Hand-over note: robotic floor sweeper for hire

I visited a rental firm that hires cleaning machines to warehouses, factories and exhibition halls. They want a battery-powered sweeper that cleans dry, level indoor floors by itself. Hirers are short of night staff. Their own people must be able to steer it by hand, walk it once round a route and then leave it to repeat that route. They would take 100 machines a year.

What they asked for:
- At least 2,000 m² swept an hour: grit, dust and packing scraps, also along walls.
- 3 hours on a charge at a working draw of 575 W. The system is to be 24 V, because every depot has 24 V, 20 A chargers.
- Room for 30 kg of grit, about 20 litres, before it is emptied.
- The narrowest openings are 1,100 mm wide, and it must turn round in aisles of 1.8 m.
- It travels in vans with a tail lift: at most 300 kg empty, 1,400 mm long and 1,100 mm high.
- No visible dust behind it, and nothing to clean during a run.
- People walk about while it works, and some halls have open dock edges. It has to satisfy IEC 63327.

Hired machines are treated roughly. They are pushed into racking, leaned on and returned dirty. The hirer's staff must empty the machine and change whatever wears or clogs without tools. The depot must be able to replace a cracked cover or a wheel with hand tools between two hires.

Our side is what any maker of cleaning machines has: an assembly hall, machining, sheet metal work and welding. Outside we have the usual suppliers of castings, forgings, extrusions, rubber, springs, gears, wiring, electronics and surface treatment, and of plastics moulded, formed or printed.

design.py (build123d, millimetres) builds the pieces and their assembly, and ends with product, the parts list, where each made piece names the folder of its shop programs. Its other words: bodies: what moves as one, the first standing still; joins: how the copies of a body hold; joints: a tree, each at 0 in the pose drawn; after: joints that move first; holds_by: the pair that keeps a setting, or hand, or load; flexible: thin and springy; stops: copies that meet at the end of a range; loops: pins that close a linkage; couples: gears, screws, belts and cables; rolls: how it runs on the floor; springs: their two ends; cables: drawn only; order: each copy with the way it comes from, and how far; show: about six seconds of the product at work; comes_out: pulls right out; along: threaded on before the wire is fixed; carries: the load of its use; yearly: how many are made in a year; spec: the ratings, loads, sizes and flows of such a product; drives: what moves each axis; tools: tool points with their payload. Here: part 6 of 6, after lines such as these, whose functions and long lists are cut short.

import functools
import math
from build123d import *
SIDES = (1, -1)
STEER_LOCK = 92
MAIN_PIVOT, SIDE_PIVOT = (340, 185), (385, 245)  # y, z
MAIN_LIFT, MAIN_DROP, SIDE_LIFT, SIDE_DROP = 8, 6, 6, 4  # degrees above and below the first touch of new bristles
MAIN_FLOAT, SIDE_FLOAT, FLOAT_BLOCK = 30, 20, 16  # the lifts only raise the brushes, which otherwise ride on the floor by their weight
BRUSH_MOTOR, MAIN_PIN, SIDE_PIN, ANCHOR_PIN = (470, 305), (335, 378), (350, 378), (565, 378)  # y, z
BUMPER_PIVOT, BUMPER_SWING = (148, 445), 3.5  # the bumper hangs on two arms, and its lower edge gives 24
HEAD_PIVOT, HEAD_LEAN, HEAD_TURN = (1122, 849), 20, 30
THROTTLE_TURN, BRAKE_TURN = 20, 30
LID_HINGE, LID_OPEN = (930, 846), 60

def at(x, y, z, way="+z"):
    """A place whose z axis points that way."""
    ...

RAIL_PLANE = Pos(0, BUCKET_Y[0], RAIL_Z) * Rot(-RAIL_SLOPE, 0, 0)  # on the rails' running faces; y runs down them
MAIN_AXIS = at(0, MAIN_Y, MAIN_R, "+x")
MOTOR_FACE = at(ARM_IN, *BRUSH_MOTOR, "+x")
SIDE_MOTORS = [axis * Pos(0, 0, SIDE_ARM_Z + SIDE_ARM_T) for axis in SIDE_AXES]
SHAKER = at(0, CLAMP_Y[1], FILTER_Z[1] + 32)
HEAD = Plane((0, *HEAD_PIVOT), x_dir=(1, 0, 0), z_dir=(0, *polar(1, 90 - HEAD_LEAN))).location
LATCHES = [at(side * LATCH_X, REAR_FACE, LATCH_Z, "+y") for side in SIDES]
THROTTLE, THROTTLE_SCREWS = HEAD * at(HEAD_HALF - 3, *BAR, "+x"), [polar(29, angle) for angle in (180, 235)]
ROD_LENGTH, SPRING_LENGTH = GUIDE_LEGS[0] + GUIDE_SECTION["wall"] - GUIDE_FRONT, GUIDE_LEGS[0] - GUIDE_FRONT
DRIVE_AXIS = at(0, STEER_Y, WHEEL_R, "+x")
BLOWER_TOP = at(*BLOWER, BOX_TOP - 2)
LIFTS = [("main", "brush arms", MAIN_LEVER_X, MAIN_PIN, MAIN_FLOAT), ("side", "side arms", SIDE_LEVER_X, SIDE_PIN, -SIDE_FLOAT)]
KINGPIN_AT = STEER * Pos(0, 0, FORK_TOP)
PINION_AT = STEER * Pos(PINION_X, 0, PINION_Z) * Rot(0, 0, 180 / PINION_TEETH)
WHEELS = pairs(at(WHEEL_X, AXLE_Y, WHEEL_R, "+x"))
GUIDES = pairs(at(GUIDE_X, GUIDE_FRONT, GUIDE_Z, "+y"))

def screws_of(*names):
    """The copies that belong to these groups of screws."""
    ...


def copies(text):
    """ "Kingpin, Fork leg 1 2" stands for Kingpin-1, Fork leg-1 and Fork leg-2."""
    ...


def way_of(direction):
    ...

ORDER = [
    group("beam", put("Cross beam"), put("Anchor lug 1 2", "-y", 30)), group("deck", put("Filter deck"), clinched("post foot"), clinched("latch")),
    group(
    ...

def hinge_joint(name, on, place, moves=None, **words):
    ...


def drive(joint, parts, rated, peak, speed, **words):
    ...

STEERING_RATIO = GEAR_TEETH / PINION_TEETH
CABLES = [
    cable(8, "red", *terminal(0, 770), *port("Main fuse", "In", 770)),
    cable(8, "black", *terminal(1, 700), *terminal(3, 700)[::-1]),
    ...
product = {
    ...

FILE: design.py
    "joints": [
        hinge_joint("steering", "frame", KINGPIN_AT, "fork", range=[-STEER_LOCK, STEER_LOCK]),
        hinge_joint("pinion", "frame", PINION_AT),
        hinge_joint("drive wheel", "fork", DRIVE_AXIS),
        hinge_joint("brake release", "fork", DRIVE_AXIS, "brake lever", range=[0, BRAKE_TURN], holds_by=copies("Brake lever, Wheel drive")),
        *[hinge_joint(name, "frame", at(*place.position, "+x")) for name, place in zip(("left wheel", "right wheel"), WHEELS)],
        hinge_joint("main lift", "frame", at(0, *MAIN_PIVOT, "+x"), "brush arms", range=[-MAIN_DROP, MAIN_LIFT], after={"main float": 0}),
        hinge_joint("main brush", "brush arms", MAIN_AXIS),
        hinge_joint("brush rotor", "brush arms", MOTOR_FACE),
        hinge_joint("side lift", "frame", at(0, *SIDE_PIVOT, "-x"), "side arms", range=[-SIDE_DROP, SIDE_LIFT], after={"side float": 0}),
        *[hinge_joint(name, "side arms", place) for name, place in zip(("left brush", "right brush"), SIDE_MOTORS)],
        *[hinge_joint(f"{name} actuator", "frame", at(x, *ANCHOR_PIN, "+x")) for name, _, x, _, _ in LIFTS],
        *[{"name": f"{name} stroke", "type": "slide", "on": f"{name} actuator", "moves": f"{name} rod", "at": [x, *pin], "axis": [0, -1, 0]} for name, _, x, pin, _ in LIFTS],
        *[
            {"name": f"{name} float", "type": "slide", "on": arms, "moves": f"{name} block", "at": [x, *pin], "axis": [0, math.copysign(1, play), 0], "range": [0, abs(play)], "holds_by": "load"}
            for name, arms, x, pin, play in LIFTS
        ],
        hinge_joint("fan", "frame", BLOWER_TOP),
        hinge_joint("shaker", "frame", SHAKER),
        hinge_joint("bumper", "frame", at(0, *BUMPER_PIVOT, "+x"), range=[0, BUMPER_SWING]),
        hinge_joint("handle", "frame", HEAD, range=[-HEAD_TURN, HEAD_TURN], holds_by=copies("Head washer, Set collar")),
        hinge_joint("throttle", "handle", THROTTLE, "handlebar", range=[-THROTTLE_TURN, THROTTLE_TURN], holds_by="hand"),
        hinge_joint("lid", "frame", at(0, *LID_HINGE, "-x"), range=[0, LID_OPEN], holds_by=copies("Lid hinge left, Hinge leaf 1")),
        *[hinge_joint(name, "frame", LATCHES[k], holds_by=copies(f"Latch washer {k + 1}, Bucket latch {k + 1}")) for k, name in enumerate(("left latch", "right latch"))],
        {"name": "bucket", "type": "slide", "on": "frame", "moves": "bucket", "at": list(RAIL_PLANE.position), "axis": way_of(RAIL_PLANE.y_axis.direction), "range": [0, 460], "comes_out": True, "after": {"left latch": 90, "right latch": -90}},
    ],
    "stops": [
        {"joint": "bumper", "at": 0, "between": copies("Rod collar 1, Guide bracket 1")},
        {"joint": "bumper", "at": BUMPER_SWING, "between": copies("Bumper arm 1, Steering deck")},
        *[{"joint": "steering", "at": side * STEER_LOCK, "between": copies("Fork crown, Steering stop")} for side in SIDES],
        *[{"joint": "brake release", "at": end, "between": copies("Brake lever, Wheel drive")} for end in (0, BRAKE_TURN)],
        *[{"joint": f"{name} float", "at": end, "between": copies(f"Float block {n}, {name.title()} lever")} for n, (name, *_, play) in enumerate(LIFTS, 1) for end in (0, abs(play))],
        *[{"joint": "throttle", "at": side * THROTTLE_TURN, "between": copies("Throttle rotor, Throttle")} for side in SIDES],
        *[{"joint": "handle", "at": side * HEAD_TURN, "between": [*screws_of("head stop"), "Post top-1"]} for side in SIDES],
        {"joint": "lid", "at": 0, "between": copies("Lid, Lid buffer 1")},
        {"joint": "lid", "at": LID_OPEN, "between": copies("Hinge leaf 1, Lid hinge left")},
        {"joint": "bucket", "at": 0, "between": copies("Bucket, Mouth gasket")},
    ],
    "loops": [{"between": [f"{name} rod", f"{name} block"], "at": [x, *pin], "axis": [1, 0, 0]} for name, _, x, pin, _ in LIFTS],
    "couples": [
        {"follows": "pinion", "drive": "steering", "ratio": -STEERING_RATIO, "between": copies("Steering pinion, Steering gear")},
        {"follows": "brush rotor", "drive": "main brush", "between": copies("Motor pulley, Brush pulley"), "belt": "Belt-1"},
    ],
    "rolls": {"along": [0, -1, 0], "wheels": [["drive wheel", "Drive wheel-1"], ["left wheel", "Rear tyre-1"], ["right wheel", "Rear tyre-2"]], "driven_by": "drive wheel"},
    "springs": [{"copy": f"Bumper spring-{k + 1}", "from": ["bumper", list(place.position)], "to": ["frame", list((place * Pos(0, 0, SPRING_LENGTH)).position)]} for k, place in enumerate(GUIDES)],
    "drives": [
        drive("steering", "Steering motor, Steering motor shaft", 26, 50, 60),
        drive("drive wheel", "Wheel drive, Drive wheel", 24, 60, 480, brake=True),
        drive("main brush", "Brush motor, Brush motor shaft", 3.8, 9, 3480),
        drive("left brush", "Side gearmotor 1, Side gearmotor shaft 1", 3, 7, 600),
        drive("right brush", "Side gearmotor 2, Side gearmotor shaft 2", 3, 7, 600),
        # the lifts have no brake: their screws lock themselves
        drive("main lift", "Lift actuator 1, Actuator rod 1", 95, 95, 3, brake=True),
        drive("side lift", "Lift actuator 2, Actuator rod 2", 66, 66, 4, brake=True),
        drive("fan", "Blower, Impeller", 0.15, 0.4, 36000),
        drive("shaker", "Shaker motor, Shaker motor shaft", 0.08, 0.2, 18000),
    ],
    "tools": [{"on": "Bucket-1", "at": [0, 850, 140], "payload_kg": 30}],  # 20 litres of grit
    "carries": [{"on": ["Bucket-1"], "newtons": 300}],
    "cables": CABLES,
    "order": ORDER,
    "show": [
        {"move": {"main lift": MAIN_LIFT, "side lift": SIDE_LIFT, "main float": 0, "side float": 0, "steering": 60, "handle": 20}, "seconds": 1},
        {"move": {"main lift": 0, "side lift": 0, "main float": 0, "side float": 0, "steering": 0, "handle": 0}, "seconds": 1},
        {"move": {"main lift": 0, "side lift": 0, "main float": MAIN_FLOAT * 0.6, "side float": SIDE_FLOAT * 0.6, "throttle": THROTTLE_TURN}, "seconds": 0.5},
        {"light": True, "seconds": 0.3},
        {"move": {"drive wheel": 360, "main brush": -2160, "left brush": -720, "right brush": 720, "fan": 3600}, "seconds": 3, "steady": True},
        {"move": {"bumper": BUMPER_SWING, "throttle": 0, "shaker": 1440}, "seconds": 0.4},
        {"move": {"bumper": 0, "lid": 45}, "seconds": 1},
    ],
    "spec": {"size": [925, 1200, 970], "grams": 250000, "volts": 24, "watts": 575, "run_hours": 3},
}
